We've got an integrator fitting out a rubber estate, and they want a machine that taps the trees before dawn with nobody there. It sits on one tree, starts at a set time, shaves the bark along the existing cut and gets ready for the next start. Someone visits each tree after every tapping to empty the cup, and can do a quick job by hand without tools. We'd build about 20 a year. We have a general machine and fabrication shop with assembly benches, plus the usual outside suppliers for castings, mouldings, sheet work, printing, springs, coatings and electronics.

The trees: upright trunks, 500 to 800 mm in girth, bark 6 mm thick. Nothing may be nailed or screwed into them. The cuts run 30 degrees down from left to right. Each tapping takes a shaving of 1.5 to 3 mm, adjustable, at least 4 mm deep, and leaves at least 0.5 mm of bark over the wood. I want 100 mm of cut at full depth, hard bark included, and no scraping of the fresh cut afterwards. Their hand trials gave up to 85 N along the cut and 100 N between knife and tree. It should do 15 tappings before anyone has to move it on the trunk.

It has to run on 12 V, rated at 60 W, and go five days without charging. Their chargers give 13.8 V through a 5.5 x 2.1 mm plug. One person carries it down the row, so 8 kg at most, and within 500 wide, 550 deep and 900 mm tall. It should stand up by itself on level ground. Expect heat, heavy rain, latex and bark dirt. People walk past in the dark, so it must warn before it moves and have a stop button that stays stopped.

## Design

**What the tree asks**

Girths of 500 to 800 mm are radii of 80 to 127 mm. A straight 100 mm cut at 30° covers 87 mm across the trunk. On the smallest tree the bark falls away by 80 − √(80² − 43²) = 13 mm at each end, so the knife must follow the bark. The worst load is 100 N pushing the machine off the tree at the top of the cut, with 85 N along it.

**Decisions**

1. **A straight track across the front of the trunk.** A curved track could cut a half spiral, but each girth needs its own curve. The straight one suits all girths and keeps the machine narrow. The carriage travels 250 mm. Its two ball carriages span 84 mm, so a 340 mm rail is enough. The rail is a stainless size 9 profile rail on a 30 x 15 x 2 aluminium tube.

2. **Two vee saddles and two straps hold the trunk.** In a 35° vee a trunk touches at R·tan 35°, which is 56 to 89 mm along each wing. The rubber pads cover 45 to 95 mm. The trunk's front moves only 10 mm between the smallest and largest girth, so one setting serves all. With the frame wound up, the knife pushes about 690 mm above the foot. The pads are 164 mm apart, so the upper saddle is pulled off with 100 × 673/164 = 410 N. The machine's weight, hanging in front of the trunk, adds about 60 N. A strap drawn to 400 N leaves the wings at 55° or more and holds the saddle with at least 2 × 400 × sin 55° = 655 N. Below about 290 N of tension the saddle would lift, so the strap's tension matters. The 85 N also pushes 74 N sideways, or 74 × 673/164 = 300 N at the upper saddle. Without friction that takes 300/tan 35° = 430 N more hold, so 550 N of strap tension: a tighter strap or a wider saddle spacing must be worked out.

3. **Open hoops round the trunk as the foot off the tree.** They are lined with rubber and open 340 mm wide, against a 255 mm trunk. The knife and chain run open above them, and need a guard before release. With the frame wound up, the centre of mass is an estimated 400 mm up and 30 mm behind the frame's front. Toes that stopped short of the box, 18 mm in front of the frame, would let the machine fall with its blade at atan(48/400) = 6.8°, and portable equipment is usually asked to stand 10°. So the lower yoke's two toes pass the box, one on each side, and reach 60 mm forward, which gives atan(90/400) = 12.7°. The frame can still come right down between them.

4. **A riveted aluminium ladder frame.** Steel tube of the same size would add about 1.2 kg to a machine of nearly 7, and leave nothing of the 8 kg. Welding 25 x 1 tube would soften and warp it, so laser-cut gussets and rivets join it in a flat jig. Screws through the tubes have sleeves, so that they don't crush the 1 mm walls.

5. **The whole frame steps down on a hand screw.** A second motor would do it unattended, but adds wiring and control, and someone is at the tree anyway. An M10 screw drops the frame 1.5 mm a turn, with a click every 0.5 mm. Four clicks give 2 × cos 30° = 1.7 mm of shaving and seven give 3.0 mm. The 60 mm of travel lasts 60/3.5 = 17 of the thickest shavings. The frame slides on two 12 mm stainless guides. Its bearing blocks are 85 mm apart, so the upper one carries 100 × 607/85 = 710 N. A folded channel takes this to the crossbars.

6. **A window motor and a bicycle chain draw the carriage.** A screw of 10 mm lead at 60 rpm would take 25 s a stroke and expose its thread to latex. A 16 tooth sprocket has a 32.5 mm pitch radius and moves the chain at 200 mm/s.
   - Available: 3 N m/0.0325 m = 92 N rated, and 9 N m gives 277 N stalled.
   - Needed: an estimated 130 N at the start of the hardest cut, falling to 40 N. The motor is overloaded for the first half, but well short of stalling.
   - The worm locks itself, so there is no brake. A sleeve, a stainless bearing and a stay to the upper rail take the chain's side pull.

7. **A sprung trailing arm carries the knife.** A knife fixed to the carriage would miss the bark at the ends or hit the wood in the middle. The spring's moment rises from 230 N × 33 mm = 7.6 N m on the stop to an estimated 9.6 N m in mid-cut. At 84 mm from the pivot that is 114 N on the bark, which the drag of a hard cut brings down to about 100 N. The arm swings 30°, about 44 mm at the head. Two acetal skid rollers on a swivelling head ride just under the cut and set depth and angle. The blade is 1 mm stainless 420, hardened, with a slot that sets its depth by 1.5 mm either way.

8. **A ramp lifts the knife on the way home.** A solenoid would need power and moving wires. Instead a roller on a sprung pin rides over an acetal ramp during the cut, drops off its end, and returns along its back edge. A springy tongue lets it back to the start.

9. **An alarm clock starts the cut.** Its sounder output wakes the controller, which sounds a buzzer for 5 s before each stroke. The red button latches and opens both motor relays directly. A limit switch at each end does the same for its direction, ahead of rubber buffers. A 12 V, 1.3 Ah sealed battery is charged through a capped socket. The clock's own case would let rain in, so it stands under a clear cover on a rubber gasket. Two screws free the cover when the clock has to be set.

**Making 20 a year**

No part earns a mould or a die.
- Tubes and flats: sawn and drilled in jigs.
- Gussets, hoops, saddles, channel: laser-cut aluminium sheet, bent or rolled.
- Carriage plate, knife arm, head, lower yoke: milled 6061.
- Idler posts, chain post, hubs, pins: turned.
- Sprockets: laser-cut C45, teeth relieved, zinc plated.
- Linings, pads, clock cover's gasket: laser-cut EPDM.
- Clock cover: laser-cut acrylic sheet, cemented.
- Box and lid: sintered PA12.
- Bought: motor, chain, profile rail, sealed stainless bearings, bushes, switches, display, clock, battery, straps, glands.

**Cables**

The motor lead and switch wires run down the left upright in a sleeve, held by ties. P-clips keep the end switch's wires clear of the chain. Both cable entries have glands, and the lid's wires have slack so that it can be laid beside the open box. The clock's wires drop through the top of the box under the clock's cover.

**Assembly and service**

1. Fit guides and slide blocks between the yokes, with the feed nut pressed into the upper one; add hoops and saddles.
2. Rivet and screw the frame flat, then screw it to the slide blocks.
3. Fit the feed screw.
4. Fit the motor loosely, line it up with sleeve and stay, then tighten it.
5. Add idlers, switches and buffers.
6. Build rail, ramp, carriage and knife arm on the track, and screw it on as a unit.
7. Hook in the return spring, join the chain and drop in its pin. The lower idler's beam slides to tension it.
8. Fit box, board, battery, lid, clock and its cover; tie the wires.
9. Fit the straps, and the blade last with the power off. Two screws change it.

**Check against the brief**

- Girth 500 to 800 mm: saddles and hoops fit; the knife's reach on real trunks is to be tested.
- Nothing driven into the tree: met.
- Depth 4 mm, 0.5 mm left: estimated 4.6 to 5.4 mm deep; to be tested.
- 100 mm at full depth: **missed in hard bark**. About 125 mm is expected normally, but the track springs back 7 to 9 mm in the hardest cut, which leaves 80 to 110 mm. Before release the frame and the mount must be made stiff enough to keep 100 mm in the hardest cut. Still to be worked out is how much the track, the slide and the saddles each give, and how to stiffen them and add the guard within the 1 kg that is left.
- No scraping on return: estimated clearance 2.3 mm at the tightest point; to be tested. Arm and head pass about 2 mm from the smallest trunk, so rough bark must be scraped first.
- Shaving 1.5 to 3 mm: met to within half a step; the clicks give 1.3, 1.7, 2.2, 2.6 and 3.0 mm.
- By hand without tools: met for the daily step, by the knob; setting the clock takes a screwdriver.
- 15 tappings: met, 17.
- 85 N and 100 N: to be tested, strap tension above all; 400 N holds both only with friction.
- 12 V, 60 W: the motor is rated 12 × 5 A, but the controls add 2.4 W and the hardest cut draws about 60 × 130/92 = 85 W; open until the buyer says whether 60 W limits the peak.
- Five days: standby takes 5 mA × 120 h = 0.6 Ah of 1.3 Ah; to be tested.
- 8 kg: the budget is 6 kg and the estimate about 7, before the frame and the mount are stiffened and the guard is added; to be weighed.
- Size: met without the guard, about 430 wide from the left hoop to the chain at the lower idler, 460 deep and 780 tall wound up.
- Stands alone: estimated to a 12.7° tilt with the frame wound up, against the usual 10°; to be tested.
- Rain and dirt: switches and bearings are sealed, and the clock has its cover and gasket, but the chain and rail run open to latex, and the side gland can't seal round four loose wires without a four-hole insert; to be tested.
- Warning and latching stop: the stop switch is drawn, but the buzzer and relays aren't in the model yet; to be tested.
- Cut at 30°, 5.5 x 2.1 mm charging plug: met.
- 13.8 V charging, heat: not shown; the series diode's drop and the battery's temperature in the box must be worked out.
- Start at a set time: provided, but a 12-hour dial sounds its alarm twice a day, so the controller must ignore every second one; to be tested.
- 20 a year: met, with no tooling beyond jigs.

The machine doesn't step itself down. If the visitor forgets the knob, the next stroke takes no new bark.

The model doesn't yet have the changes due before release: it still shows the frame and mount before stiffening, without guard or gland insert.

design.py (build123d, millimetres) builds the pieces and their assembly, and ends with product, the parts list, where each made piece names the folder of its shop programs. Its other words: bodies: what moves as one, the first standing still; joins: how the copies of a body hold; joints: a tree, each at 0 in the pose drawn; stops: copies that meet at the end of a range; couples: gears, screws, belts and cables; followers: pushed along until they touch; springs: their two ends; cables: drawn only; order: each copy with the way it comes from, and how far; show: about six seconds of the product at work; stands: false if it is held, hung or bolted down; mounted: what a wall, door or bench holds; limbs: a latch, tab or flap that bends as part of its piece; yearly: how many are made in a year; spec: the ratings, loads, sizes and flows of such a product; drives: what moves each axis; tools: tool points with their payload; unit: two parts of one bought reducer or screw. Part 1 of 5:

FILE: design.py
"""Rubber tapping machine.

Two saddles and two straps hold the trunk; two open, lined bands stand round it as guard hoops, and are the machine's
foot off the tree. A riveted ladder frame slides on this mount and is stepped down by a hand screw. On the frame a window
motor drives a bicycle chain, which draws a sprung knife down a sloping track; a ramp holds the knife off the bark on
its way home. An alarm clock on the control box starts the cut.

x runs to the right, y toward the trunk, z up. On the track s runs down the slope and n stands square to it;
on the carriage u is s measured from the chain pin.
"""

import math

from build123d import *


# ---------------------------------------------------------------- sizes

# Metric threads: pitch, tap drill, clearance hole
PITCH = {3: 0.5, 4: 0.7, 5: 0.8, 6: 1, 8: 1.25, 10: 1.5}
TAP_DRILL = {3: 2.5, 4: 3.3, 5: 4.2, 6: 5, 8: 6.8, 10: 8.5}
CLEAR = {3: 3.4, 4: 4.5, 5: 5.5, 6: 6.6, 8: 9, 10: 11}
SINK = 2.24  # head of an ISO 10642 screw over its thread
DRILL_POINT = 118
RIVET_S, RIVET_M = 3.2, 4  # blind rivets
RIVET_PLAY = 0.1
BREAK = 0.5  # lead-in chamfer
ACCESS = 10  # hole that passes a screw's head and its key
WASHER_T = 1.6  # ISO 7089, M6
CLINCH = {4: (5.4, 7.9), 5: (6.4, 8.7)}  # clinch nuts: hole, body
STUD = (5, 12)  # clinch stud in the right gusset; its stand-off is screwed on and off from behind
RIVET_NUT_D, RIVET_NUT_HEAD, RIVET_NUT_L, RIVET_NUT_THREAD = 7, 10, 11, 5.5  # M5, countersunk, as set

# Frame
TUBE, WALL, TUBE_R = 25, 1, 1
TUBE_Y = TUBE / 2
UPRIGHT_X = 135
INNER_X = UPRIGHT_X - TUBE / 2
LEFT_H, RIGHT_H = 680, 540
MIDDLE_Z = 391
CROSS = 20  # tube of the two lower crossbars
CROSS_Y = TUBE - CROSS / 2
CROSS_Z = (154, 203)
CROSS_SCREW_X, NUT_BAR_X = (88, 98), (88, 110)
NUT_BAR_W, NUT_BAR_T, NUT_BAR_END = 16, 6, 5  # in the lower crossbar: it clamps the wall to the gusset across its width
CROSS_TIE_HOLES = ((71, 0, 3.3), (76, 0, 3.3), (73, 5, 3.3), (117, 0, 4.5))  # x, z, diameter
FOOT_SCREW_X = (UPRIGHT_X - 5, UPRIGHT_X + 5)
SLOPE = 30
SIN, COS, TAN = math.sin(math.radians(SLOPE)), math.cos(math.radians(SLOPE)), math.tan(math.radians(SLOPE))
TRACK_Z = 516  # middle of the lower rail
RAIL_PITCH = 58
RAIL_L = 2 * INNER_X / COS
TOP_H, TOP_S = 20, (-181, -68)  # short tube on the upper rail
TOP_N = RAIL_PITCH + TUBE / 2 + TOP_H / 2
RAIL_RIVET_S = (51, 91)  # two dome heads under the lower rail
TIE_S, TIE_D, TIE_WALL = -96, 8, 1.2  # bolt and spacer through both rails
SMALL_SLEEVE_D, SMALL_SLEEVE_WALL, SLEEVE_PLAY = 5, 0.8, 0.1  # sleeves keep screws from crushing the tubes
WIRE_CLIP_S, WIRE_CLIP_N = (-60, 35), 66  # hold the end switch's wires behind the upper rail
SLIPPER_S, SLIPPER_W, SLIPPER_T, SLIPPER_DROP, SLIPPER_REACH = -152, 16, 1, 18, 20

# Gussets behind the joints of the frame
GUSSET_T, GUSSET_R, GUSSET_INSET = 2, 3, 1
GUSSET_BACK = TUBE + GUSSET_T
FOOT_T, FOOT_NECK = 5, 10  # the foot gussets carry the knife's whole push on the tree
FOOT_BACK = TUBE + FOOT_T
LEFT_BOLT_X, LEFT_BOLT_Z = -130, (654, 670)
LOWER_RIVET_S, UPPER_RIVET_S = (-128, -112, 105, 125), (-158, -142, 70, 90)
TOP_RIVET_S = -139
RIGHT_RIVET_Z = (433, 507, 527)
TEE_RIVET_Z, TEE_RIVET_X, TEE_END = 22, (UPRIGHT_X - 24, UPRIGHT_X - 44), 10
LEFT_TIE_HOLES, RIGHT_TIE_HOLE, TIE_HOLE_D = ((-1, 618), (7, 618), *((0, z) for z in CROSS_Z)), (-9, 518), 2.5

# Idler beams
BEAM_W, BEAM_H, BEAM_WALL, BEAM_N = 40, 25, 2, 35
BEAM_BACK, BEAM_TOP, BEAM_BOTTOM = GUSSET_BACK + BEAM_W, BEAM_N + BEAM_H / 2, BEAM_N - BEAM_H / 2
LEFT_BEAM_S, RIGHT_BEAM_S = (-190, -132), (58, 202)
LEFT_BEAM_PITCH = 30  # its screws go into rivet nuts
LEFT_BEAM_SCREW_S = tuple((LEFT_BOLT_X - BEAM_N * SIN) / COS + step for step in (0, LEFT_BEAM_PITCH))
# The right beam slides in three close slots to tension the chain; their sides keep the idler in the chain's plane
RIGHT_BEAM_SCREW_S, TENSION, TENSION_SLOT, TENSION_ACCESS = (68, 104, 136), 8, 5.1, 12

# Bicycle chain 1/2 x 1/8 inch, and its sprockets
CHAIN_PITCH, CHAIN_LINKS, CHAIN_ROLLER, CHAIN_PIN = 12.7, 74, 7.75, 3.6
CHAIN_INNER, CHAIN_PLATE, CHAIN_H, CHAIN_WAIST, CHAIN_W = 3.4, 1.1, 8.4, 5.6, 9
CHAIN_N, CHAIN_Y = 97, 88  # its plane, and its straight rear run
JOINING_LINK, LINK_CLIP = 38, (21, 7, 0.8)  # counted from the carriage, and its spring clip
TEETH, SPROCKET_T, SPROCKET_OD, SPROCKET_BORE, SPROCKET_PCD = 16, 3, 70, 26, 37
PITCH_R = CHAIN_PITCH / 2 / math.sin(math.pi / TEETH)
TOOTH_RELIEF = (0.5, 3)  # on each side, and down from the tip: it leads the tooth between the chain's plates
SPROCKET_N = CHAIN_N - SPROCKET_T / 2
SPIGOT_D = SPROCKET_BORE - 0.3
IDLER_S, IDLER_Y = (-169, 163), CHAIN_Y - PITCH_R
DRIVE_S, DRIVE_Y = -29, -59
WHEELS = ((IDLER_S[0], IDLER_Y), (IDLER_S[1], IDLER_Y), (DRIVE_S, DRIVE_Y))

# Ball bearings: bore, outside, width, outside of the inner ring
B608, B6901 = (8, 22, 7, 12.5), (12, 24, 6, 15.8)
SEAT_TIGHT, SEAT_BOND = 0.01, 0.03  # a K7 seat in steel; the gap for retaining compound in aluminium

# Idlers
POST_D, POST_STEP_D, POST_FOOT_N, POST_STEP_N, POST_TOP_N = 16, 12, BEAM_BOTTOM + BEAM_WALL, 82, 118
TOMMY_D, TOMMY_N = 4, 76  # a bar holds the post against its nut
IDLER_BEARING_N = 86  # two bearings 608
IDLER_TOP_N = IDLER_BEARING_N + 2 * B608[2]
HUB_D, HUB_FLANGE_D, HUB_FLANGE_T, HUB_LIP, HUB_LIP_D = 28, 45, 6, 2, 18
COLLAR_H = 5

# Window motor; sizes along its worm are measured from the output axis
PLATE_T, PLATE_S, PLATE_Y = 3, (-104, 8), -116
PLATE_N = -TUBE / 2
PLATE_BOLT_S = (-62, -2)
GEAR_D, GEAR_WALL, GEAR_TOP, GEAR_LID = 60, 2.5, 10, 3
BOSS_D, BOSS_TOP = 21.7, 15
WORM_Y, WORM_D, TUNNEL_D, TUNNEL_FROM = -29, 9, 19, -25
LUGS, LUG_D, LUG_TOP = ((30, -48), (4, 37), (-19, -46)), 13, 8
LUG_BOLTS = (55, 45, 40)
FLANGE_FROM, CAN_FROM, CAN_TO = 38, 44, 117
CAN_W, CAN_H, CAN_WALL, CAN_BOSSES = 44, 32, 1.5, ((25, 7), (16, 8))
CAN_RIM_T, CAN_RIM_W, CAN_STAKES, CAN_STAKE = 1.2, 2.5, (54, 86), (4, 2.5, 0.6)  # its rolled rim, and the dents that locate the magnets
ARMATURE_D, ARMATURE_L, SPINDLE_D, MAGNET_T = 26, 44, 6, 6
WORM_WHEEL_D, WORM_WHEEL_T, WORM_RATIO = 48.6, 9, 70
OUTPUT_D, OUTPUT_TOP, CROSS_PIN_N, CROSS_PIN_D = 10, 36, 28, 4
CLIP_AT = (-82, -24)

# Drive column
SLEEVE_D, SLEEVE_WALL, SLEEVE_TOP, BOSS_PLAY = 28, 2.5, 79, 0.05
STAY_T, STAY_EYE, STAY_NECK, STAY_FOOT, STAY_RIVET_S, STAY_PLAY = 3, 38, 26, (66, 20), 27, 0.2  # takes the chain's pull to the upper rail
STAY_N = RAIL_PITCH + TUBE / 2
SOCKET_D, SOCKET_N, SHAFT_D = 18, (17, 44), 15
KEY, KEY_L, KEY_N, KEY_DEPTH, KEY_HUB = 4, 10, 87, 2.5, 1.8  # DIN 6885
SHAFT_TOP = CHAIN_N + 0.5
DRIVE_DISC_D, DRIVE_DISC_N, DRIVE_NECK_D = 62, (80, 89), 50
CAP_D, CAP_N, CAP_EDGE = 54, (104, 110), 2

# Track: a tube that carries a stainless miniature profile rail, size 9, with two ball carriages
TRACK_W, TRACK_H, TRACK_WALL, TRACK_N, TRACK_Y, TRACK_S = 30, 15, 2, 12, 73, (-174, 178)
TRACK_TOP, TRACK_BACK = TRACK_N + TRACK_H / 2, TRACK_Y + TRACK_W
TRACK_DRAIN_D, TRACK_DRAIN_S = 16, range(-120, 121, 40)
STANDOFF_D, STANDOFF_L, STANDOFF_SPIGOT = 15, TRACK_Y - GUSSET_BACK, 10
STANDOFF_S = tuple((x - TRACK_N * SIN) / COS for x in (LEFT_BOLT_X, UPRIGHT_X))
WAY_L, WAY_W, WAY_H, WAY_WAIST, WAY_PITCH, WAY_Y = 340, 9, 6.5, 7.4, 20, 80
WAY_HOLE, WAY_HEAD, WAY_SINK = 3.5, 6, 3.5
WAY_SCREW_S = [TRACK_S[0] + WAY_PITCH * (k + 0.5) for k in range(WAY_L // WAY_PITCH)]
NUT_STRIP_W, NUT_STRIP_T, NUT_STRIP_END = 8, 5, 6  # in the tube between the stand-offs; the two outer screws have nuts
RUNNER_L, RUNNER_STEEL, RUNNER_W, RUNNER_TOP, RUNNER_GAP, RUNNER_PLAY = 28.9, 18.9, 20, 10, 2, 0.15  # preloaded balls fill the play
RUNNER_HOLES, RUNNER_THREAD, RUNNER_U = (10, 15), 3, (-17, 38)

# Carriage
PIN_S, STROKE = 51, (-140, 110)
PIN_L, PIN_DEPTH, PIN_HOLE = 38, 10, 3.65
STRIKER_D, STRIKER_L = 6, 13  # the chain pin's head; it keeps the chain on and works the home switch
CARRIAGE_T, CARRIAGE_U, CARRIAGE_Y, CARRIAGE_R = 7.5, (-35, 59), (BEAM_BACK + 1.5, 96), 5
CARRIAGE_WINDOW, CARRIAGE_WINDOW_D = (45, 114), 16
CARRIAGE_N = TRACK_TOP + RUNNER_TOP
CARRIAGE_TOP = CARRIAGE_N + CARRIAGE_T
CHAIN_POST_D, CHAIN_POST_TOP, CHAIN_POST_NECK, CHAIN_POST_THREAD = 12, 88, (10, 2), 11  # it also works the end switch
BUFFER_D, BUFFER_L = 14, 19
BUFFER_S = (STROKE[0] + CARRIAGE_U[0] - BUFFER_D / 2, STROKE[1] + CARRIAGE_U[1] + BUFFER_D / 2)

# Return spring and its anchor
RETURN_D, RETURN_WIRE, RETURN_COILS, RETURN_FREE = 11.8, 0.7, 94.25, 83  # crossed loops: a full one round the post, a half one in the anchor
RETURN_TENSION = 0.3  # newtons, wound in: it stays taut with the carriage at home
ANCHOR_S, ANCHOR_T, ANCHOR_SCREWS, HOOK_HOLE = -220, 2, ((-184, 44), (-184, 57)), 3
ANCHOR_FINGER = 8  # narrow, so that the half loop reaches round it
RETURN_N = BEAM_TOP + ANCHOR_T / 2
RETURN_L = PIN_S + (CHAIN_POST_NECK[0] + RETURN_WIRE) / 2 - ANCHOR_S

# Sealed V3 microswitches with a 50 mm lever. Each lies along the track, and its striker slides out along the lever:
# it trips 13 before the buffer, and the carriage runs on for 8 at full speed.
SWITCH, SWITCH_POTTING, SWITCH_LEADS = (27.8, 15.9, 10.3), (20, 4), (-4, 4)
SWITCH_HOLES, SWITCH_HINGE, LEVER_L, LEVER_TILT, LEVER_SWING = ((-11.1, 5.15), (11.1, -5.15)), (-11.5, 8.2), 50, 6.89, 6.8
SWITCH_SKEW, SWITCH_REACH, SWITCH_GAP = 6, 46, 6.1  # toward the striker's path; from the hinge along it to the buffer, and across to it
BRACKET_T, BRACKET_N, BRACKET_EDGE = 3, IDLER_TOP_N + COLLAR_H, 5  # the home switch is set by swinging its bracket on the idler post
HOME_CLIP = (-187, 46)  # the screw of the clip that holds its wires on the bracket, over the chain
SHOE_T, SHOE_SLOT, SHOE_ADJUST, SHOE_SCREWS = 5, 3.6, 6, ((100, 46), (100, 59))  # the end switch is set in the slots of its shoe

# Knife arm, measured from its pivot as it rests on the outer stop
# The arm trails. Its float takes in girths of 500 to 800 at one setting of the saddles.
PIVOT_U, PIVOT_Y, FLOAT = 41, 140, 30
PIVOT_D, PIVOT_PLAY, PIVOT_L, PIVOT_END_PLAY = 8, 0.03, 20, 0.1
PIVOT_COLLAR_D, PIVOT_COLLAR_T, PIVOT_STUD = 14, 1.6, 9  # the post stands in a reamed seat, drawn down on its collar by a nut
BUSH_OD, BUSH_L, BUSH_FLANGE, BUSH_T = 12, 8, 16, 2  # two flanged bronze bushes, one from each face
SHIM_D, SHIM_T = 14, 0.5  # DIN 988
RETAINER, WIDE_RETAINER, PIN_END = (6, 12, 0.7), (7, 14, 0.9), 2  # DIN 6799: groove, outside, thickness; and the pin's end beyond it
RETAINER_PLAY = 0.06  # DIN 6799: a groove is this much wider than its ring
ARM_N, ARM_T, ARM_BOSS = CARRIAGE_TOP + PIVOT_COLLAR_T + BUSH_T, PIVOT_L - 2 * BUSH_T - PIVOT_END_PLAY, 10
STOP_R, STOP_ANGLE, STOP_D, STOP_L, STOP_DEPTH = 20, -20, 6, 18, 8
STOP_PLAY = 0.5  # to each flank of a stop's slot; only its ends meet the pin
ARM_WINDOWS = ((-42, 14, 8), (-28, 6, 8), (29, -25, 10))  # x, y, diameter
CRANK, CRANK_T, CRANK_HOLE, ARM_CUTTER = (15, -33), 6, 5, 14  # the spring pulls level with the upper bush
KNIFE_SPRING_N = ARM_N + ARM_T - CRANK_T / 2
PEG_D, PEG_L, PEG_HOOK, PEG_NECK, PEG_NECK_W, PEG_M, PEG_STUD = 12, 20, KNIFE_SPRING_N - CARRIAGE_TOP, 8, 4, 6, 7.5
PEG = (-46, PIVOT_Y + CRANK[1])
KNIFE_SPRING_D, KNIFE_SPRING_WIRE, KNIFE_SPRING_COILS, KNIFE_SPRING_FREE = 20, 3.2, 18.25, 89  # crossed loops; 7.6 N m on the stop, 9.6 in mid-cut
KNIFE_SPRING_ENDS = ((PEG[0] - (PEG_NECK + KNIFE_SPRING_WIRE) / 2, PEG[1]), (PIVOT_U + CRANK[0], PEG[1]))
KNIFE_SPRING_L = math.dist(*KNIFE_SPRING_ENDS)

# Knife head. It swivels on the arm's nose about an axis that runs with the trunk. One skid roller ahead of the edge and one behind it
# ride on the bark just under the cut and keep the head square to it, so that depth, heading and the floor's lean hold all the way
TIP, TIP_Z = (-77, 38), 30  # where that axis meets the rollers' plane
SWIVEL_TURN, SWIVEL_TILT, HEAD_SLOPE, SWING = -16, 33, 36, (-30, 70)  # nearly plumb in mid-cut; the rollers run along the cut
SWIVEL_BUSH_D, SWIVEL_BUSH_L, SWIVEL_COLLAR_D, SWIVEL_STUB, SWIVEL_TIGHT = 10, 10, 11.6, (6, 7), 0.03
HEAD_FACE, NOSE_FACE = -10, -21  # along the axis: where the pin's collar meets the head, and the arm
NOSE_R, NOSE_BACK, NOSE_CUTTER, HEAD_SPOT = 7.5, 12.5, 16, 12
SWING_R, SWING_ANGLE, SWING_PIN, SWING_PIN_Z, SWING_DEPTH, SWING_SPOT = 8.5, -50, (3, 14), -24, 4, (6, -14.5)  # its stop pin, the pin's slot and spot face
HEAD_Z, HEAD_EAR, HEAD_CUTTER = (-9.5, 11), 4, 18
SKID_D, SKID_W, SKID_LAND, SKID_CROWN, SKID_SHOULDER = 16, 4.8, 2, 0.7, (4, 5)
SKIDS = ((-12, 3.5), (26, 3.5))
EDGE = (10, 14.4, 3)  # the blade's leading corner: the cut is 4.6 to 5.4 deep in a 6 mm bark
BLADE_T, BLADE_W, BLADE_L, BLADE_BEND, BLADE_SLOT, BLADE_BEVEL = 1, 12, 33, 1.5, 18, 25
BLADE_LIP, BLADE_LIP_W, BLADE_FLOOR, BLADE_HEEL = 4, 3, 7, 40  # a low, narrow lip; behind it the heel is cut away at this angle
BLADE_TURN = 6  # the lip's heel stands off the inner bark
BLADE_TILT = 10  # the groove's floor leans toward the trunk, to keep the latex in
BLADE_FOLD = 105  # so the lip's top cuts no deeper than its root
BLADE_CLEARANCE = 8  # the heel stands off the floor
BLADE_SCREW_AT = (19, 27)  # behind the lip; the slot sets the depth by 1.5 either way
HEAD_HOOK, HEAD_HOOK_HOLE, HEAD_LUG_T, HEAD_LUG_R, HEAD_SPRING_POST = (34, -7.5), 2, 2.5, 3, (-16, 5)
HEAD_SPRING_D, HEAD_SPRING_WIRE, HEAD_SPRING_COILS, HEAD_SPRING_FREE = 6, 0.6, 28.25, 27  # centres the head, so that the leading roller meets the bark first

# Knife lift. During the cut a roller on a sprung pin in the arm's tail rides on top of the ramp. Past the cut it drops off the ramp's end,
# and goes home along the ramp's back edge, which holds the knife 9 off the smallest trunk and then lets the arm right down on its stop.
# As the arm comes down the roller pushes the ramp's springy tongue aside; it climbs the tongue's toe as the next cut begins
LIFT_PIN, LIFT_PIN_D, LIFT_PIN_PLAY, LIFT_DROP, LIFT_SPARE = (42, -25), 8, 0.08, 6, 1
LIFT_BUSH_D, LIFT_BUSH_L = 10, 15  # lined with PTFE, so that the pin slides dry under the toe's side thrust
LIFT_FOOT_D, LIFT_FOOT_Z, LIFT_STEM_D = 12, (0.3, 1.3), 9.4  # its head, sunk in the roller
ROLLER_D, ROLLER_H, ROLLER_PLAY = 22, 6.5, 0.1
RAMP_T, RAMP_S, RAMP_CREST, RAMP_Y = 8, (-11, 173), (50, 122), (90.5, 125)
RAMP_LOW = PIVOT_Y + LIFT_PIN[1] - ROLLER_D / 2  # both ends of the back edge: the roller's front with the arm on its stop
TONGUE_S, TONGUE_ROOT, TONGUE_SPINE, TONGUE_SWING = (-81, -14), 28, 3.5, 6.2
TONGUE_W, TONGUE_NECK = 6, 3.5  # it tapers from root to toe, and stands firm while the roller climbs
TONGUE_SCREWS = (6, 22)  # behind the root, which the two keep from turning
TONGUE_BACK = RAMP_LOW - 1
RAMP_TOE, RAMP_TOE_T, RAMP_RISE = (-33, RAMP_LOW + 5), 1, 22
RAMP_WINDOW = (84, 107, 14, 34, 0)  # s, y, width, length between centres, angle
RAMP_SCREWS = [(s, 97) for s in (*[TONGUE_S[0] - behind for behind in TONGUE_SCREWS], -3, 53, 109, 165)]
LIFT_SPRING_D, LIFT_SPRING_WIRE, LIFT_SPRING_COILS, LIFT_SPRING_FREE = 11, 0.5, 4, 17  # light: it gives way before the tongue does
RAMP_TOP = TRACK_TOP + RAMP_T
LIFT_SEAT = ROLLER_H + ROLLER_PLAY + WIDE_RETAINER[2]
LIFT_SPRING_L = ARM_N - RAMP_TOP - LIFT_SEAT

# Step-down slide behind the control box: a channel on both crossbars, and two blocks that each span both guides
FEED, FEED_Y = 60, 46
CHANNEL_W, CHANNEL_T, CHANNEL_FLANGE, CHANNEL_TOP, CHANNEL_X = 116, 2, 22, CROSS_Z[1] + CROSS / 2, 47
CHANNEL_RIVET_X, CHANNEL_RIVET_Z = (35, CHANNEL_X), (-4.5, 4.5)  # from the middle of each crossbar
CHANNEL_WINDOWS = ((67.5, 44), (178.5, 56))  # z, diameter
SLIDE_Y = TUBE + CHANNEL_T
GUIDE_D, GUIDE_WALL, GUIDE_X, GUIDE_PLAY, GUIDE_BUSH_D = 12, 1, 30, 0.05, 14
SLIDE_W, SLIDE_D, SLIDE_T, SLIDE_SCREW_X = 106, 30, 10, (16, CHANNEL_X)
YOKE_L, UPPER_YOKE_L, YOKE_H, YOKE_T, LOWER_YOKE_T, YOKE_SCREW_X = 84, 104, 20, 22, 25, 15
TOE_X, TOE_W, TOE_H, TOE_Y = 76, 12, 8, -60  # the lower yoke reaches forward on both sides of the box, so that the machine stands when it is wound up
ROD_HOLE = 18  # through the middle of the slide blocks and the lower yoke
SLIDE_WINDOW_D, SLIDE_WINDOWS = 10, ((16, 4), (45, 4))  # lighten the blocks
NUT_D, NUT_FLANGE_D, NUT_FLANGE_T, NUT_L, NUT_TIGHT = 14, 20, 4, 16, 0.04

# Feed screw
SCREW_M, SCREW_L, SCREW_TOP = 10, 450, 564
FEED_BLOCK_Z, FEED_BLOCK_W, FEED_BLOCK_T, FEED_BLOCK_R = (503, 548), 48, 35, 3
FEED_BOLTS = ((16, 511), (-16, 525))
JOURNAL_D, THRUST_D, THRUST_T, END_PLAY = 16, 28, 8, 0.2
KNOB_D, KNOB_T, KNOB_HUB_D, KNOB_HUB_H, KNOB_Z = 35, 8, 20, 12, 211  # behind the clock
# A ball plunger in a tab of the channel clicks into the knob's hub at every 0.5 mm of feed
CLICKS, DIMPLE_D, DETENT_Z, DETENT_GAP, DETENT_TAB = 3, 2.5, 217, 0.35, 16
PLUNGER_M, PLUNGER_L, PLUNGER_BALL, PLUNGER_STROKE, PLUNGER_SLOT = 5, 12, 3, 0.9, 0.8

# Mount
BAND_H, BAND_T, BAND_Z = 25, 1.5, (0, 170)
MOUNT_H = BAND_Z[1] + BAND_H
SLIDE_L = MOUNT_H - 2 * YOKE_H - FEED
SLIDE_Z = (YOKE_H + SLIDE_T / 2, YOKE_H + SLIDE_L - SLIDE_T / 2)
YOKE_Z = (YOKE_H / 2, MOUNT_H - YOKE_H / 2)
BAND_Y, BAND_FLAT, BAND_R, BAND_SWEEP = 60, 50, 180, 125
BAND_POST, BAND_POST_ANGLE, BAND_RIVET_Z = 15, 62, (6.5, 18.5)
LINING_T, LINING_FROM, LINING_HOLE, POST_LINING_T = 1.5, 3, 8, 4
TAPE_T, TAPE_LAP, TAPE_SWEEP = 0.2, 11, 14  # folded over the edges of band and lining
TAPE_AT = ((0, 1, 27, 180), (0, 1, 27, 0), (1, 1, 47, 0), (0, -1, 11, 180), (0, -1, 11, 0))  # band, side, angle round it, turn
POST_TIE_W, POST_TIE_T, POST_TIE_HEAD, POST_TIE_Z = 2.5, 1, 4.5, 29  # round the foot of each post and its lining
BRACE_X, BRACE_TAB, BRACE_HOLE_X = 195, 11, 172
SADDLE_T, SADDLE_V, SADDLE_APEX, SADDLE_WING, SADDLE_DROP = 3, 35, 148, (28, 96), 26
# At mid-slot the knife's pivot passes 26 from a straight trunk of girth 500, and 36 from one of 800, as it should. The upper saddle's slots
# only take up a bend in the trunk; each tick of their scale is 5 mm at the track
SADDLE_TICKS, SADDLE_TICK_PITCH, SADDLE_TICK = 7, 1.5, (3, 0.2, 0.3)
SADDLE_SCREW, SADDLE_ADJUST, SADDLE_TAB = (44, 50), 10, 16
STRUT_T, STRUT_LEG, STRUT_X, STRUT_LEAN, STRUT_HEAD, STRUT_FOOT = 2, 10, 48, 26, (46, 18), 12  # carries the weight down to the lower saddle's wings
SADDLE_Y = BAND_Y + BAND_T
PAD_T, PAD_L, PAD_W, PAD_AT = 3, 50, 20, 70
STRAP_W, STRAP_T, TRUNK_D, BUCKLE = 25, 1.2, 160, (60, 12, 31)
STRAP_RIVET_AT = 33  # along each wing; the buckle draws the strap to about 400 N

# Control box
BOX_W, BOX_H, BOX_D, BOX_WALL, BOX_R, BOX_BACK = 118, 197, 67, 2, 4, -20
LID_T, LID_RIB, LID_PLAY, LID_SCREW_INSET, BOSS = 3, 16, 0.3, 9, 9
GASKET_T, GASKET_GAP, GASKET_W, GASKET_EAR, STOP_COLLAR_D = 3, 2, 3, 14.5, 5.5  # collars on the corner posts limit its squeeze to a third
WINDOW_T, WINDOW_PLAY, VENT_Z = 1, 0.2, 168
LID_Y = BOX_BACK - BOX_D
FACE_Y = LID_Y - LID_T
LID_SCREWS = [(x, z) for x in (LID_SCREW_INSET - BOX_W / 2, BOX_W / 2 - LID_SCREW_INSET) for z in (LID_SCREW_INSET, BOX_H - LID_SCREW_INSET)]
PILOT, PILOT_DEPTH, SMALL_PILOT = 2.3, 12, 1.7  # for tapping screws 2.9 and 2.2
BOX_SCREW_Z, BOX_SPACER_D, BOX_SPACER_WALL = (122, 176), 8, 1.5
BOARD, BOARD_Z, BOARD_HOLES, BOARD_LIFT = (92, 90, 1.6), 138, (72, 80), 8
BOARD_Y = BOX_BACK - BOX_WALL - BOARD_LIFT
BATTERY, BATTERY_Z, BATTERY_TAB_X = (97, 43, 52), 16, 40
BATTERY_Y = BOX_BACK - BOX_WALL - BATTERY[1]
KEEPER_W, KEEPER_T = 14, 1.5
KEEPER_Z = (BATTERY_Z - BOSS / 2, BATTERY_Z + BATTERY[2] + BOSS / 2 + LID_PLAY)
GLAND_HOLE, SIDE_GLAND, BACK_GLAND_X, BACK_GLAND_Z = 12.4, (-52, 102), -22, 81
CHARGE_SOCKET = (-34, 82)  # y and z in the right wall
LCD_Z, LCD_SUNK = 73, 1.5
BUTTON_X, BUTTON_Z, LAMP_Z, POWER_Z, PANEL_PLAY = 24, 143, 169, 124, 0.3
CLOCK, CLOCK_D, CLOCK_Y, CLOCK_R, DIAL_D, DIAL_SUNK = 56, 26, -80, 4, 51, 5
COVER, COVER_T, COVER_EAR, COVER_Y, COVER_GASKET_T = (66, 46, 59), 3, 12, -61.5, 2  # a clear hood over the clock, whose own case lets rain in
COVER_SCREW_X, COVER_BOSS = (-39, 39), 11.5
CLOCK_HOLE = (-26, -46, 5)  # x, y, diameter: the clock's wires drop into the box under the cover
ARBOR_D, ARBOR_L = 3, 4

# Harness
MOTOR_LEAD, BATTERY_WIRE, SWITCH_WIRE, SIGNAL_WIRE = 6, 2.8, 2.2, 1.3
SHEATH_END_Y, MOTOR_CORE, MOTOR_CORE_BEND = -27, 2.3, 9  # the lead is stripped inside the back gland, and its two cores turn up into their terminal
LOOM_D, LOOM_WALL, LOOM_X, LOOM_Z, CABLE_TIE_Z = 11.4, 0.5, -UPRIGHT_X, (242, 490), (248, 360, 556)
LOOM_Y = -LOOM_D / 2
BINDING_D, BINDING_AT, BINDING_Z = 7, (-107, -20), (163, 193)  # a short sleeve gathers the slack of the switch wires
LOOP_Y, LOOP_Z = -64, 90  # the bottom of the slack in the lid's wires

# P-clips
CLIP_D, WIRE_CLIP_D = 6, 4  # they grip the motor's lead, and a pair of switch wires
CLIP_W = 10  # width of the band
CLIP_T = 1.2  # thickness of the band
CLIP_BEND = 1  # inner radius of the upper leg's bend
CLIP_HOLE = 4.4  # screw hole
CLIP_HX, WIRE_CLIP_HX = 11, 10  # from the cable's axis to the screw
CLIP_END = 5  # from the screw to the legs' end

# 1602 display module
DISPLAY_W = 80  # width of the board
DISPLAY_H = 36  # height of the board
DISPLAY_PCB = 1.6  # thickness of the board
DISPLAY_HX = 75  # screw holes, apart along x
DISPLAY_HY = 31  # screw holes, apart along y
DISPLAY_HOLE = 2.5  # screw hole
DISPLAY_BEZEL_W = 71.3  # metal frame, width
DISPLAY_BEZEL_H = 24.3  # metal frame, height
DISPLAY_FRONT = 7.6  # metal frame's face over the board
DISPLAY_VIEW_W = 64.5  # viewing area, width
DISPLAY_VIEW_H = 16  # viewing area, height
DISPLAY_COLS = 16  # characters in a line (1: one field of dots)
DISPLAY_LINES = 2  # lines (1: one field of dots)
DISPLAY_CELL_W = 2.95  # width of a character, or of the field of dots
DISPLAY_CELL_H = 5.55  # height of a character, or of the field of dots
DISPLAY_STEP_X = 3.55  # character to character
DISPLAY_STEP_Y = 5.95  # line to line
DISPLAY_PINS = 16  # holes in the pin row, 2.54 apart
DISPLAY_PIN_X = -32.0  # pin 1, from the middle
DISPLAY_PIN_Y = 15.5  # pin row, from the middle
DISPLAY_BACK = 10.5  # depth behind the board's front face
LCD_Y = FACE_Y + LCD_SUNK + DISPLAY_FRONT

# ---------------------------------------------------------------- helpers

RIGHT, LEFT, BACK, FRONT, UP, DOWN = (1, 0, 0), (-1, 0, 0), (0, 1, 0), (0, -1, 0), (0, 0, 1), (0, 0, -1)
ON = (Align.CENTER, Align.CENTER, Align.MIN)
UNDER = (Align.CENTER, Align.CENTER, Align.MAX)
TRACK = Pos(0, 0, TRACK_Z) * Rot(0, SLOPE, 0)
CARRIAGE = TRACK * Pos(PIN_S, 0, 0)
ARM = CARRIAGE * Pos(PIVOT_U, PIVOT_Y, ARM_N)
MOTOR = TRACK * Pos(DRIVE_S, DRIVE_Y, 0)
STAND = Rot(90, 0, 0)  # stands a flat piece up, its top face toward the front
OVER = Rot(180, 0, 0)


def xz(s, n):
    """A place on the track as x and z."""
    return s * COS + n * SIN, TRACK_Z - s * SIN + n * COS


def polar(r, angle):
    return r * math.cos(math.radians(angle)), r * math.sin(math.radians(angle))


def seat(at, way):
    """Stands a part at a point with its own z along way."""
    return Location(Plane(at, z_dir=way))


def into(place):
    """The point of a face, and the way into it."""
    return place.position, -place.z_axis.direction


def hole(at, along, d, depth, **more):
    return {"at": tuple(at), "along": tuple(along), "d": d, "depth": depth, **more}


def wall_hole(at, along, d, wall=WALL):
    """Through one wall of a tube, or through a plate."""
    return hole(at, along, d, wall + 0.3 * d + 1)


def tapped(at, along, m, length):
    return hole(at, along, TAP_DRILL[m], length + 3 * PITCH[m] + 0.3 * TAP_DRILL[m], tap=m, tap_depth=length)


def tapped_through(at, along, m, wall):
    return tapped(at, along, m, wall + 2 * PITCH[m])


def reamed(at, along, d, wall):
    return hole(at, along, round(d) - 0.25, wall + 0.3 * d + 1.5, ream=d, countersink=round(d + 2 * BREAK, 1))


def drill(holes):
    """Cuts the listed holes in the piece that is being built."""
    for h in holes:
        r = h.get("ream", h["d"]) / 2
        point = r / math.tan(math.radians(DRILL_POINT / 2))
        mouth, steps = r, [(r, h["depth"] - point), (0, h["depth"])]
        if "tap" in h:
            mouth, steps = h["tap"] / 2, [(h["tap"] / 2, h["tap_depth"]), (r, h["tap_depth"]), *steps]
        sink = h.get("countersink", 0) / 2
        rim = [(sink, -1), (sink, 0), (mouth, sink - mouth)] if sink else [(mouth, -1)]
        with BuildSketch(Plane.XZ, mode=Mode.PRIVATE) as half:
            Polygon((0, -1), *rim, *steps, align=None)
        with Locations(seat(h["at"], h["along"])):
            add(Solid.revolve(half.sketch.face(), 360, Axis.Z), mode=Mode.SUBTRACT)


def outline(*corners):
    """A sketch from corners (x, y, radius)."""
    with BuildSketch() as sketch:
        Polygon(*[c[:2] for c in corners], align=None)
        for x, y, r in corners:
            if r:
                fillet(sketch.vertices().sort_by_distance((x, y, 0))[0], r)
    face = sketch.sketch.face()
    return face if face.normal_at().Z > 0 else -face


def section(w, h, wall=0):
    """A stock flat, or a rectangular tube."""
    with BuildSketch() as sketch:
        if wall:
            RectangleRounded(w, h, TUBE_R)
            Rectangle(w - 2 * wall, h - 2 * wall, mode=Mode.SUBTRACT)
        else:
            Rectangle(w, h)
    return sketch.sketch.face()


def along_x(stock, start, end, y, holes, mitre=0):
    """A length of stock along x, its middle at y; both ends are cut at the same mitre."""
    with BuildPart() as piece:
        spare = TUBE if mitre else 0
        extrude(Plane.YZ.offset(start - spare) * Pos(y, 0) * stock, end - start + 2 * spare, dir=RIGHT)
        if mitre:
            way = (math.cos(math.radians(mitre)), 0, math.sin(math.radians(mitre)))
            split(bisect_by=Plane((start, 0, 0), z_dir=way), keep=Keep.TOP)
            split(bisect_by=Plane((end, 0, 0), z_dir=way), keep=Keep.BOTTOM)
        drill(holes)
    return piece.part


def along_z(stock, height, y, holes):
    """A length of stock that stands on z = 0, its middle at y."""
    with BuildPart() as piece:
        extrude(Pos(0, y) * stock, height, dir=UP)
        drill(holes)
    return piece.part


def plate(shape, thickness, holes=(), slots=(), drilled=()):
    """A flat piece on z = 0, with holes (x, y, diameter) and slots (x, y, diameter, travel, angle)."""
    with BuildPart() as piece:
        with BuildSketch():
            add(shape)
            for x, y, d in holes:
                with Locations((x, y)):
                    Circle(d / 2, mode=Mode.SUBTRACT)
            for x, y, d, travel, angle in slots:
                with Locations((x, y)):
                    SlotCenterToCenter(travel, d, rotation=angle, mode=Mode.SUBTRACT)
        extrude(amount=thickness)
        drill(drilled)
    return piece.part


def turned(profile, holes=()):
    """A round piece about z from its half section of (diameter, z)."""
    with BuildPart() as piece:
        with BuildSketch(Plane.XZ):
            Polygon(*[(d / 2, z) for d, z in profile], align=None)
        revolve(axis=Axis.Z)
        drill(holes)
    return piece.part


def ring(outside, bore, length):
    return turned([(bore, 0), (outside, 0), (outside, length), (bore, length)])


def bar_end(d, z, way, c=BREAK):
    """The chamfered end of a diameter, in rising z; way is 1 at the top and -1 at the bottom."""
    return [(d, z - way * c), (d - 2 * c, z)][::way]


def bore_end(d, z, way, c=BREAK):
    """The chamfered mouth of a bore, in rising z."""
    return [(d, z - way * c), (d + 2 * c, z)][::way]


def blind_thread(m, z, way, length):
    """A tapped hole in the end face at z, from its mouth to the drill's point."""
    tip = tapped((0, 0, 0), DOWN, m, length)["depth"]
    full = tip - TAP_DRILL[m] / 2 / math.tan(math.radians(DRILL_POINT / 2))
    return [(d, z - way * depth) for d, depth in ((m + 2 * BREAK, 0), (m, BREAK), (m, length), (TAP_DRILL[m], length), (TAP_DRILL[m], full), (0, tip))]


def strip(thickness, run, start=(0, 0), heading=0):
    """The section of a bent strip. Its right-hand face follows run: a number is a straight,
    (angle, inner radius) a bend, which turns left if the angle is positive."""
    here, edges, ends = Vector(start), [], []
    for step in [0, *run]:
        way = Vector(polar(1, heading))
        left = Vector(-way.Y, way.X)
        if isinstance(step, tuple):
            angle, radius = step
            centre = here + left * (radius + thickness if angle > 0 else -radius)
            for p in (here, here + left * thickness):
                edges.append(Edge.make_three_point_arc(*[centre + (p - centre).rotate(Axis.Z, angle * k / 2) for k in range(3)]))
            here, heading = centre + (here - centre).rotate(Axis.Z, angle), heading + angle
        elif step:
            edges += [Edge.make_line(p, p + way * step) for p in (here, here + left * thickness)]
            here += way * step
        ends.append((here, here + Vector(polar(thickness, heading + 90))))
    face = Face(Wire([*edges, Edge.make_line(*ends[0]), Edge.make_line(*ends[-1])]))
    return face if face.normal_at().Z > 0 else -face


def symmetric_strip(thickness, run, height):
    """A bent strip that stands on z = 0: its right half follows run, and is mirrored."""
    with BuildPart() as piece:
        extrude(strip(thickness, run), height, dir=UP)
        mirror(about=Plane.YZ)
    return piece.part


# ---------------------------------------------------------------- frame

RIVET_HOLE = RIVET_M + RIVET_PLAY
FOOT_SCREWS = [(x - UPRIGHT_X, z) for x in FOOT_SCREW_X for z in CROSS_Z]
LEFT_BOLTS = [(LEFT_BOLT_X, z, 4) for z in LEFT_BOLT_Z] + [(*xz(LEFT_BEAM_SCREW_S[0], BEAM_N), 5), (*xz(STANDOFF_S[0], TRACK_N), 5)]
RIGHT_STANDOFF = xz(STANDOFF_S[1], TRACK_N)
TENSION_SCREWS = [xz(s, BEAM_N) for s in RIGHT_BEAM_SCREW_S]
LEFT_RIVETS = [*(xz(s, 0) for s in LOWER_RIVET_S[:2]), *(xz(s, RAIL_PITCH) for s in UPPER_RIVET_S[:2]), xz(TOP_RIVET_S, TOP_N)]
RIGHT_RIVETS = [*(xz(s, 0) for s in LOWER_RIVET_S[2:]), *(xz(s, RAIL_PITCH) for s in UPPER_RIVET_S[2:]), *((UPRIGHT_X, z) for z in RIGHT_RIVET_Z)]
TEE_RIVETS = [(UPRIGHT_X, MIDDLE_Z - TEE_RIVET_Z), (UPRIGHT_X, MIDDLE_Z + TEE_RIVET_Z), *((x, MIDDLE_Z) for x in TEE_RIVET_X)]


def from_behind(places, d=RIVET_HOLE):
    return [wall_hole((x, TUBE, z), FRONT, d) for x, z in places]


def sleeved(places, m, front=0):
    """A screw's hole in the front wall, and the hole in the back wall that takes its sleeve."""
    return [wall_hole((x, front, z), BACK, CLEAR[m]) for x, z in places] + from_behind(places, (SMALL_SLEEVE_D if m == 3 else TIE_D) + SLEEVE_PLAY)


def sleeved_along_n(s, side):
    """The same through the top and bottom walls; the sleeve goes in from this side."""
    return [wall_hole((s, TUBE_Y, way * TUBE / 2), (0, 0, -way), d) for way, d in ((-side, CLEAR[5]), (side, TIE_D + SLEEVE_PLAY))]


def both_sides(places):
    return [(side * x, z) for side in (-1, 1) for x, z in places]


UPRIGHT_HOLES = sleeved(FOOT_SCREWS, 3) + from_behind([(0, z) for _, z in TEE_RIVETS[:2]])
LEFT_UPRIGHT_HOLES = UPRIGHT_HOLES + [h for x, z, m in LEFT_BOLTS for h in sleeved([(x + UPRIGHT_X, z)], m)] + [wall_hole((x, 0, z), BACK, TIE_HOLE_D) for x, z in LEFT_TIE_HOLES]
RIGHT_UPRIGHT_HOLES = UPRIGHT_HOLES + from_behind([(0, z) for z in RIGHT_RIVET_Z]) + from_behind([(x - UPRIGHT_X, z) for x, z in TENSION_SCREWS[-1:]], ACCESS)
RIGHT_UPRIGHT_HOLES += [wall_hole((RIGHT_TIE_HOLE[0], 0, RIGHT_TIE_HOLE[1]), BACK, TIE_HOLE_D)]
MIDDLE_BAR_HOLES = from_behind(both_sides([(x, 0) for x in TEE_RIVET_X]))
CROSSBAR_HOLES = from_behind(both_sides([(x, z) for x in CHANNEL_RIVET_X for z in CHANNEL_RIVET_Z])) + [wall_hole((side * x, TUBE - CROSS, z), BACK, d) for side in (-1, 1) for x, z, d in CROSS_TIE_HOLES]
LOWER_CROSSBAR_HOLES = CROSSBAR_HOLES + from_behind(both_sides([(x, 0) for x in NUT_BAR_X]), CLEAR[4])
UPPER_CROSSBAR_HOLES = CROSSBAR_HOLES + sleeved(both_sides([(x, 0) for x in CROSS_SCREW_X]), 3, TUBE - CROSS)
FEED_BOLTS_ON_RAIL = [(x * COS - (z - TRACK_Z) * SIN, x * SIN + (z - TRACK_Z) * COS) for x, z in FEED_BOLTS]
LOWER_RAIL_HOLES = from_behind([(s, 0) for s in LOWER_RIVET_S]) + sleeved(FEED_BOLTS_ON_RAIL, 5) + [h for s in PLATE_BOLT_S for h in sleeved_along_n(s, 1)]
LOWER_RAIL_HOLES += [wall_hole((TIE_S, TUBE_Y, TUBE / 2), DOWN, TIE_D + SLEEVE_PLAY, TUBE)] + [wall_hole((s, TUBE_Y, -TUBE / 2), UP, RIVET_HOLE) for s in RAIL_RIVET_S]
STAY_RIVETS = [(DRIVE_S + side * STAY_RIVET_S, TUBE_Y) for side in (-1, 1)]
WIRE_CLIP_RIVETS = [(s, WIRE_CLIP_N - WIRE_CLIP_HX) for s in WIRE_CLIP_S]
UPPER_RAIL_HOLES = from_behind([(s, 0) for s in UPPER_RIVET_S] + [(s, n - RAIL_PITCH) for s, n in WIRE_CLIP_RIVETS]) + sleeved_along_n(TIE_S, -1)
UPPER_RAIL_HOLES += [wall_hole((s, y, TUBE / 2), DOWN, RIVET_HOLE) for s, y in STAY_RIVETS]
TOP_TUBE_HOLES = from_behind([(TOP_RIVET_S, 0)]) + [wall_hole((TIE_S, TUBE_Y, TOP_H / 2), DOWN, ACCESS), wall_hole((TIE_S, TUBE_Y, -TOP_H / 2), UP, CLEAR[5]), wall_hole((SLIPPER_S, 0, 0), BACK, RIVET_S + RIVET_PLAY)]
UPPER_RAIL_S = (-RAIL_L / 2 - RAIL_PITCH * TAN, RAIL_L / 2 - RAIL_PITCH * TAN)


def make_left_upright():
    return along_z(section(TUBE, TUBE, WALL), LEFT_H, TUBE_Y, LEFT_UPRIGHT_HOLES)


def make_right_upright():
    return along_z(section(TUBE, TUBE, WALL), RIGHT_H, TUBE_Y, RIGHT_UPRIGHT_HOLES)


def make_middle_crossbar():
    return along_x(section(TUBE, TUBE, WALL), -INNER_X, INNER_X, TUBE_Y, MIDDLE_BAR_HOLES)


def make_lower_crossbar():
    return along_x(section(CROSS, CROSS, WALL), -INNER_X, INNER_X, CROSS_Y, LOWER_CROSSBAR_HOLES)


def make_upper_crossbar():
    return along_x(section(CROSS, CROSS, WALL), -INNER_X, INNER_X, CROSS_Y, UPPER_CROSSBAR_HOLES)


def make_lower_rail():
    return along_x(section(TUBE, TUBE, WALL), -RAIL_L / 2, RAIL_L / 2, TUBE_Y, LOWER_RAIL_HOLES, SLOPE)


def make_upper_rail():
    return along_x(section(TUBE, TUBE, WALL), *UPPER_RAIL_S, TUBE_Y, UPPER_RAIL_HOLES, SLOPE)


def make_top_tube():
    return along_x(section(TUBE, TOP_H, WALL), *TOP_S, TUBE_Y, TOP_TUBE_HOLES)


def make_tie_spacer():
    return ring(TIE_D, TIE_D - 2 * TIE_WALL, RAIL_PITCH + TUBE - WALL)


def make_bolt_sleeve():
    return ring(TIE_D, TIE_D - 2 * TIE_WALL, TUBE - WALL)


def make_upright_sleeve():
    return ring(SMALL_SLEEVE_D, SMALL_SLEEVE_D - 2 * SMALL_SLEEVE_WALL, TUBE - WALL)


def make_crossbar_sleeve():
    return ring(SMALL_SLEEVE_D, SMALL_SLEEVE_D - 2 * SMALL_SLEEVE_WALL, CROSS - WALL)


SLIPPER_RUN = [SLIPPER_DROP - 2 * SLIPPER_T, (90, SLIPPER_T), SLIPPER_REACH - 2 * SLIPPER_T]
SLIPPER_HOLE = SLIPPER_DROP - SLIPPER_T - TOP_H / 2


def make_chain_slipper():
    """Keeps a sagging chain off the top tube."""
    with BuildPart() as slipper:
        extrude(Plane.XZ * strip(SLIPPER_T, SLIPPER_RUN), SLIPPER_W / 2, both=True)
        with Locations((SLIPPER_HOLE, 0, 0)):
            Hole((RIVET_S + RIVET_PLAY) / 2)
    return slipper.part


def gusset(corners, holes, origin):
    """A gusset, laid out in x and z of the frame and moved to its own origin."""
    x0, z0 = origin
    shift = lambda items: [(x - x0, z - z0, *rest) for x, z, *rest in items]
    return plate(outline(*shift([(x, z, GUSSET_R) for x, z in corners])), GUSSET_T, shift(holes))


GUSSET_HALF = TUBE / 2 - GUSSET_INSET
GUSSET_IN, GUSSET_OUT = UPRIGHT_X - GUSSET_HALF, UPRIGHT_X + GUSSET_HALF

def make_left_gusset():
    top, end, finger = LEFT_H - GUSSET_INSET, LEFT_BEAM_S[1], LOWER_RIVET_S[1] + TEE_END
    foot = xz((-GUSSET_IN + GUSSET_HALF * SIN) / COS, -GUSSET_HALF)
    corners = [(-GUSSET_OUT, foot[1]), foot, xz(finger, -GUSSET_HALF), xz(finger, GUSSET_HALF), xz(end, GUSSET_HALF), xz(end, TOP_N + TOP_H / 2 - GUSSET_INSET)]
    corners += [(corners[-1][0] - (top - corners[-1][1]) / TAN, top), (-GUSSET_OUT, top)]
    holes = [(x, z, RIVET_HOLE) for x, z in LEFT_RIVETS] + [(x, z, CLEAR[m]) for x, z, m in LEFT_BOLTS] + [(*xz(LEFT_BEAM_SCREW_S[1], BEAM_N), CLEAR[5])]
    return gusset(corners, holes, (-UPRIGHT_X, TRACK_Z))


def make_right_gusset():
    top, bottom, start = RIGHT_H - GUSSET_INSET, RIGHT_RIVET_Z[0] - TEE_END, RIGHT_BEAM_S[0]
    high = RAIL_PITCH + GUSSET_HALF
    low_corner, high_corner = xz(start, -GUSSET_HALF), xz(start, high)
    corners = [low_corner, (low_corner[0] + (low_corner[1] - bottom) / TAN, bottom), (GUSSET_OUT, bottom), (GUSSET_OUT, top), (GUSSET_IN, top), xz((GUSSET_IN - high * SIN) / COS, high), high_corner]
    holes = [(x, z, RIVET_HOLE) for x, z in RIGHT_RIVETS] + [(*RIGHT_STANDOFF, STUD[0])] + [(x, z, CLINCH[5][0]) for x, z in TENSION_SCREWS]
    return gusset(corners, holes, (UPRIGHT_X, TRACK_Z))


def make_tee_gusset():
    tall, end = TEE_RIVET_Z + TEE_END, TEE_RIVET_X[1] - TEE_END
    half = [(GUSSET_OUT, tall), (GUSSET_IN, tall), (GUSSET_IN, GUSSET_HALF), (end, GUSSET_HALF)]
    corners = [(x, MIDDLE_Z + z) for x, z in half] + [(x, MIDDLE_Z - z) for x, z in half[::-1]]
    return gusset(corners, [(x, z, RIVET_HOLE) for x, z in TEE_RIVETS], (UPRIGHT_X, MIDDLE_Z))


FOOT_GUSSET_SCREWS = [(x, z, 3) for x, z in FOOT_SCREWS] + [(x - UPRIGHT_X, CROSS_Z[1], 3) for x in CROSS_SCREW_X] + [(x - UPRIGHT_X, CROSS_Z[0], 4) for x in NUT_BAR_X]
FOOT_GUSSET_HOLES = [wall_hole((x, z - CROSS_Z[0], FOOT_T), DOWN, CLEAR[m], FOOT_T) for x, z, m in FOOT_GUSSET_SCREWS]


def foot_gusset_outline():
    """A finger on each crossbar, and a neck between them behind the upright."""
    half, end, apart = CROSS / 2 - GUSSET_INSET, NUT_BAR_X[0] - UPRIGHT_X - 7, CROSS_Z[1] - CROSS_Z[0]
    finger = [(-FOOT_NECK / 2, half), (end, half), (end, -half), (GUSSET_HALF, -half), (GUSSET_HALF, half), (FOOT_NECK / 2, half)]
    return outline(*[(x, z, GUSSET_R) for x, z in finger], *[(x, apart - z, GUSSET_R) for x, z in finger[::-1]])


def make_foot_gusset():
    return plate(foot_gusset_outline(), FOOT_T, drilled=FOOT_GUSSET_HOLES)


NUT_BAR_HALF = (NUT_BAR_X[1] - NUT_BAR_X[0]) / 2 + NUT_BAR_END
NUT_BAR_HOLES = [tapped_through((side * (NUT_BAR_HALF - NUT_BAR_END), 0, NUT_BAR_T / 2), DOWN, 4, NUT_BAR_T) for side in (-1, 1)]


def make_nut_bar():
    return along_x(section(NUT_BAR_W, NUT_BAR_T), -NUT_BAR_HALF, NUT_BAR_HALF, 0, NUT_BAR_HOLES)


# ---------------------------------------------------------------- beams, idlers and switches

SWITCH_ON_HINGE = Rot(0, 0, SWITCH_SKEW) * Pos(-SWITCH_HINGE[0], -SWITCH_HINGE[1], 0)
HOME_SWITCH = Pos(STROKE[0] + SWITCH_REACH, CHAIN_Y - STRIKER_D / 2 - SWITCH_GAP, BRACKET_N + BRACKET_T + SWITCH[2]) * Rot(0, 180, 0) * SWITCH_ON_HINGE
END_SWITCH = Pos(STROKE[1] - SWITCH_REACH, CHAIN_Y - CHAIN_POST_D / 2 - SWITCH_GAP, BEAM_TOP + SHOE_T) * SWITCH_ON_HINGE
HOME_SCREWS, END_SCREWS = ([tuple((switch * Pos(x, y)).position)[:2] for x, y in SWITCH_HOLES] for switch in (HOME_SWITCH, END_SWITCH))


def rivet_nut_hole(s, y, along):
    return {**wall_hole((s, y, 0), along, RIVET_NUT_D, BEAM_WALL), "countersink": RIVET_NUT_HEAD}


def beam_holes(idler_s, buffer_s, top_screws):
    return [
        wall_hole((idler_s, IDLER_Y, BEAM_H / 2), DOWN, POST_D, BEAM_WALL),
        wall_hole((idler_s, IDLER_Y, -BEAM_H / 2), UP, CLEAR[6], BEAM_WALL),
        rivet_nut_hole(buffer_s, BEAM_BACK, FRONT),
        *[tapped_through((s, y, BEAM_H / 2), DOWN, 3, BEAM_WALL) for s, y in top_screws],
    ]


LEFT_BEAM_HOLES = beam_holes(IDLER_S[0], BUFFER_S[0], ANCHOR_SCREWS) + [rivet_nut_hole(s, GUSSET_BACK, BACK) for s in LEFT_BEAM_SCREW_S]
RIGHT_BEAM_HOLES = beam_holes(IDLER_S[1], BUFFER_S[1], SHOE_SCREWS) + [wall_hole((s, BEAM_BACK, 0), FRONT, TENSION_ACCESS, BEAM_WALL) for s in RIGHT_BEAM_SCREW_S]


def make_left_beam():
    return along_x(section(BEAM_W, BEAM_H, BEAM_WALL), *LEFT_BEAM_S, BEAM_BACK - BEAM_W / 2, LEFT_BEAM_HOLES)


def tension_slots():
    with BuildSketch(Plane.XZ.offset(-GUSSET_BACK)) as slots:
        with Locations(*[(s, 0) for s in RIGHT_BEAM_SCREW_S]):
            SlotCenterToCenter(TENSION, TENSION_SLOT)
    return slots.sketch


def make_right_beam():
    with BuildPart() as beam:
        add(along_x(section(BEAM_W, BEAM_H, BEAM_WALL), *RIGHT_BEAM_S, BEAM_BACK - BEAM_W / 2, RIGHT_BEAM_HOLES))
        extrude(tension_slots(), BEAM_WALL, dir=BACK, mode=Mode.SUBTRACT)
    return beam.part


# The round pieces of idlers and drive have z = n.
POST_FIT_D, POST_THREAD_L = POST_D - 0.1, 12
IDLER_POST_OUTSIDE = [*bar_end(POST_FIT_D, POST_FOOT_N, -1), *bar_end(POST_FIT_D, POST_STEP_N, 1), (POST_STEP_D, POST_STEP_N), (POST_STEP_D, IDLER_BEARING_N), (B608[0], IDLER_BEARING_N), *bar_end(B608[0], POST_TOP_N, 1, 1)]
IDLER_POST_HOLES = [wall_hole((POST_FIT_D / 2, 0, TOMMY_N), LEFT, TOMMY_D, POST_D)]


def make_idler_post():
    return turned([*IDLER_POST_OUTSIDE, (0, POST_TOP_N), *blind_thread(6, POST_FOOT_N, -1, POST_THREAD_L)[::-1]], IDLER_POST_HOLES)


SPROCKET_SCREWS = [polar(SPROCKET_PCD / 2, 60 + 120 * k) for k in range(3)]
HUB_FOOT_N, HUB_FLANGE_N = IDLER_BEARING_N - HUB_LIP, SPROCKET_N - HUB_FLANGE_T
IDLER_HUB_OUTSIDE = [*bar_end(HUB_D, HUB_FOOT_N, -1), (HUB_D, HUB_FLANGE_N), *bar_end(HUB_FLANGE_D, HUB_FLANGE_N, -1), *bar_end(HUB_FLANGE_D, SPROCKET_N, 1), (SPIGOT_D, SPROCKET_N), *bar_end(SPIGOT_D, IDLER_TOP_N, 1)]
IDLER_HUB_INSIDE = [(HUB_LIP_D, HUB_FOOT_N), (HUB_LIP_D, IDLER_BEARING_N), (B608[1] + SEAT_BOND, IDLER_BEARING_N), *bore_end(B608[1] + SEAT_BOND, IDLER_TOP_N, 1)]
IDLER_HUB_HOLES = [tapped_through((x, y, SPROCKET_N), DOWN, 4, HUB_FLANGE_T) for x, y in SPROCKET_SCREWS]


def make_idler_hub():
    return turned(IDLER_HUB_OUTSIDE + IDLER_HUB_INSIDE[::-1], IDLER_HUB_HOLES)


COLLAR_BORE = B608[0] + 0.2


def make_idler_collar():
    return ring(POST_STEP_D, COLLAR_BORE, COLLAR_H)


TOOTH_FULL_D = SPROCKET_OD - 2 * TOOTH_RELIEF[1]
SPROCKET_RIM = [(TOOTH_FULL_D, 0), (SPROCKET_OD, TOOTH_RELIEF[0]), (SPROCKET_OD, SPROCKET_T - TOOTH_RELIEF[0]), (TOOTH_FULL_D, SPROCKET_T)]
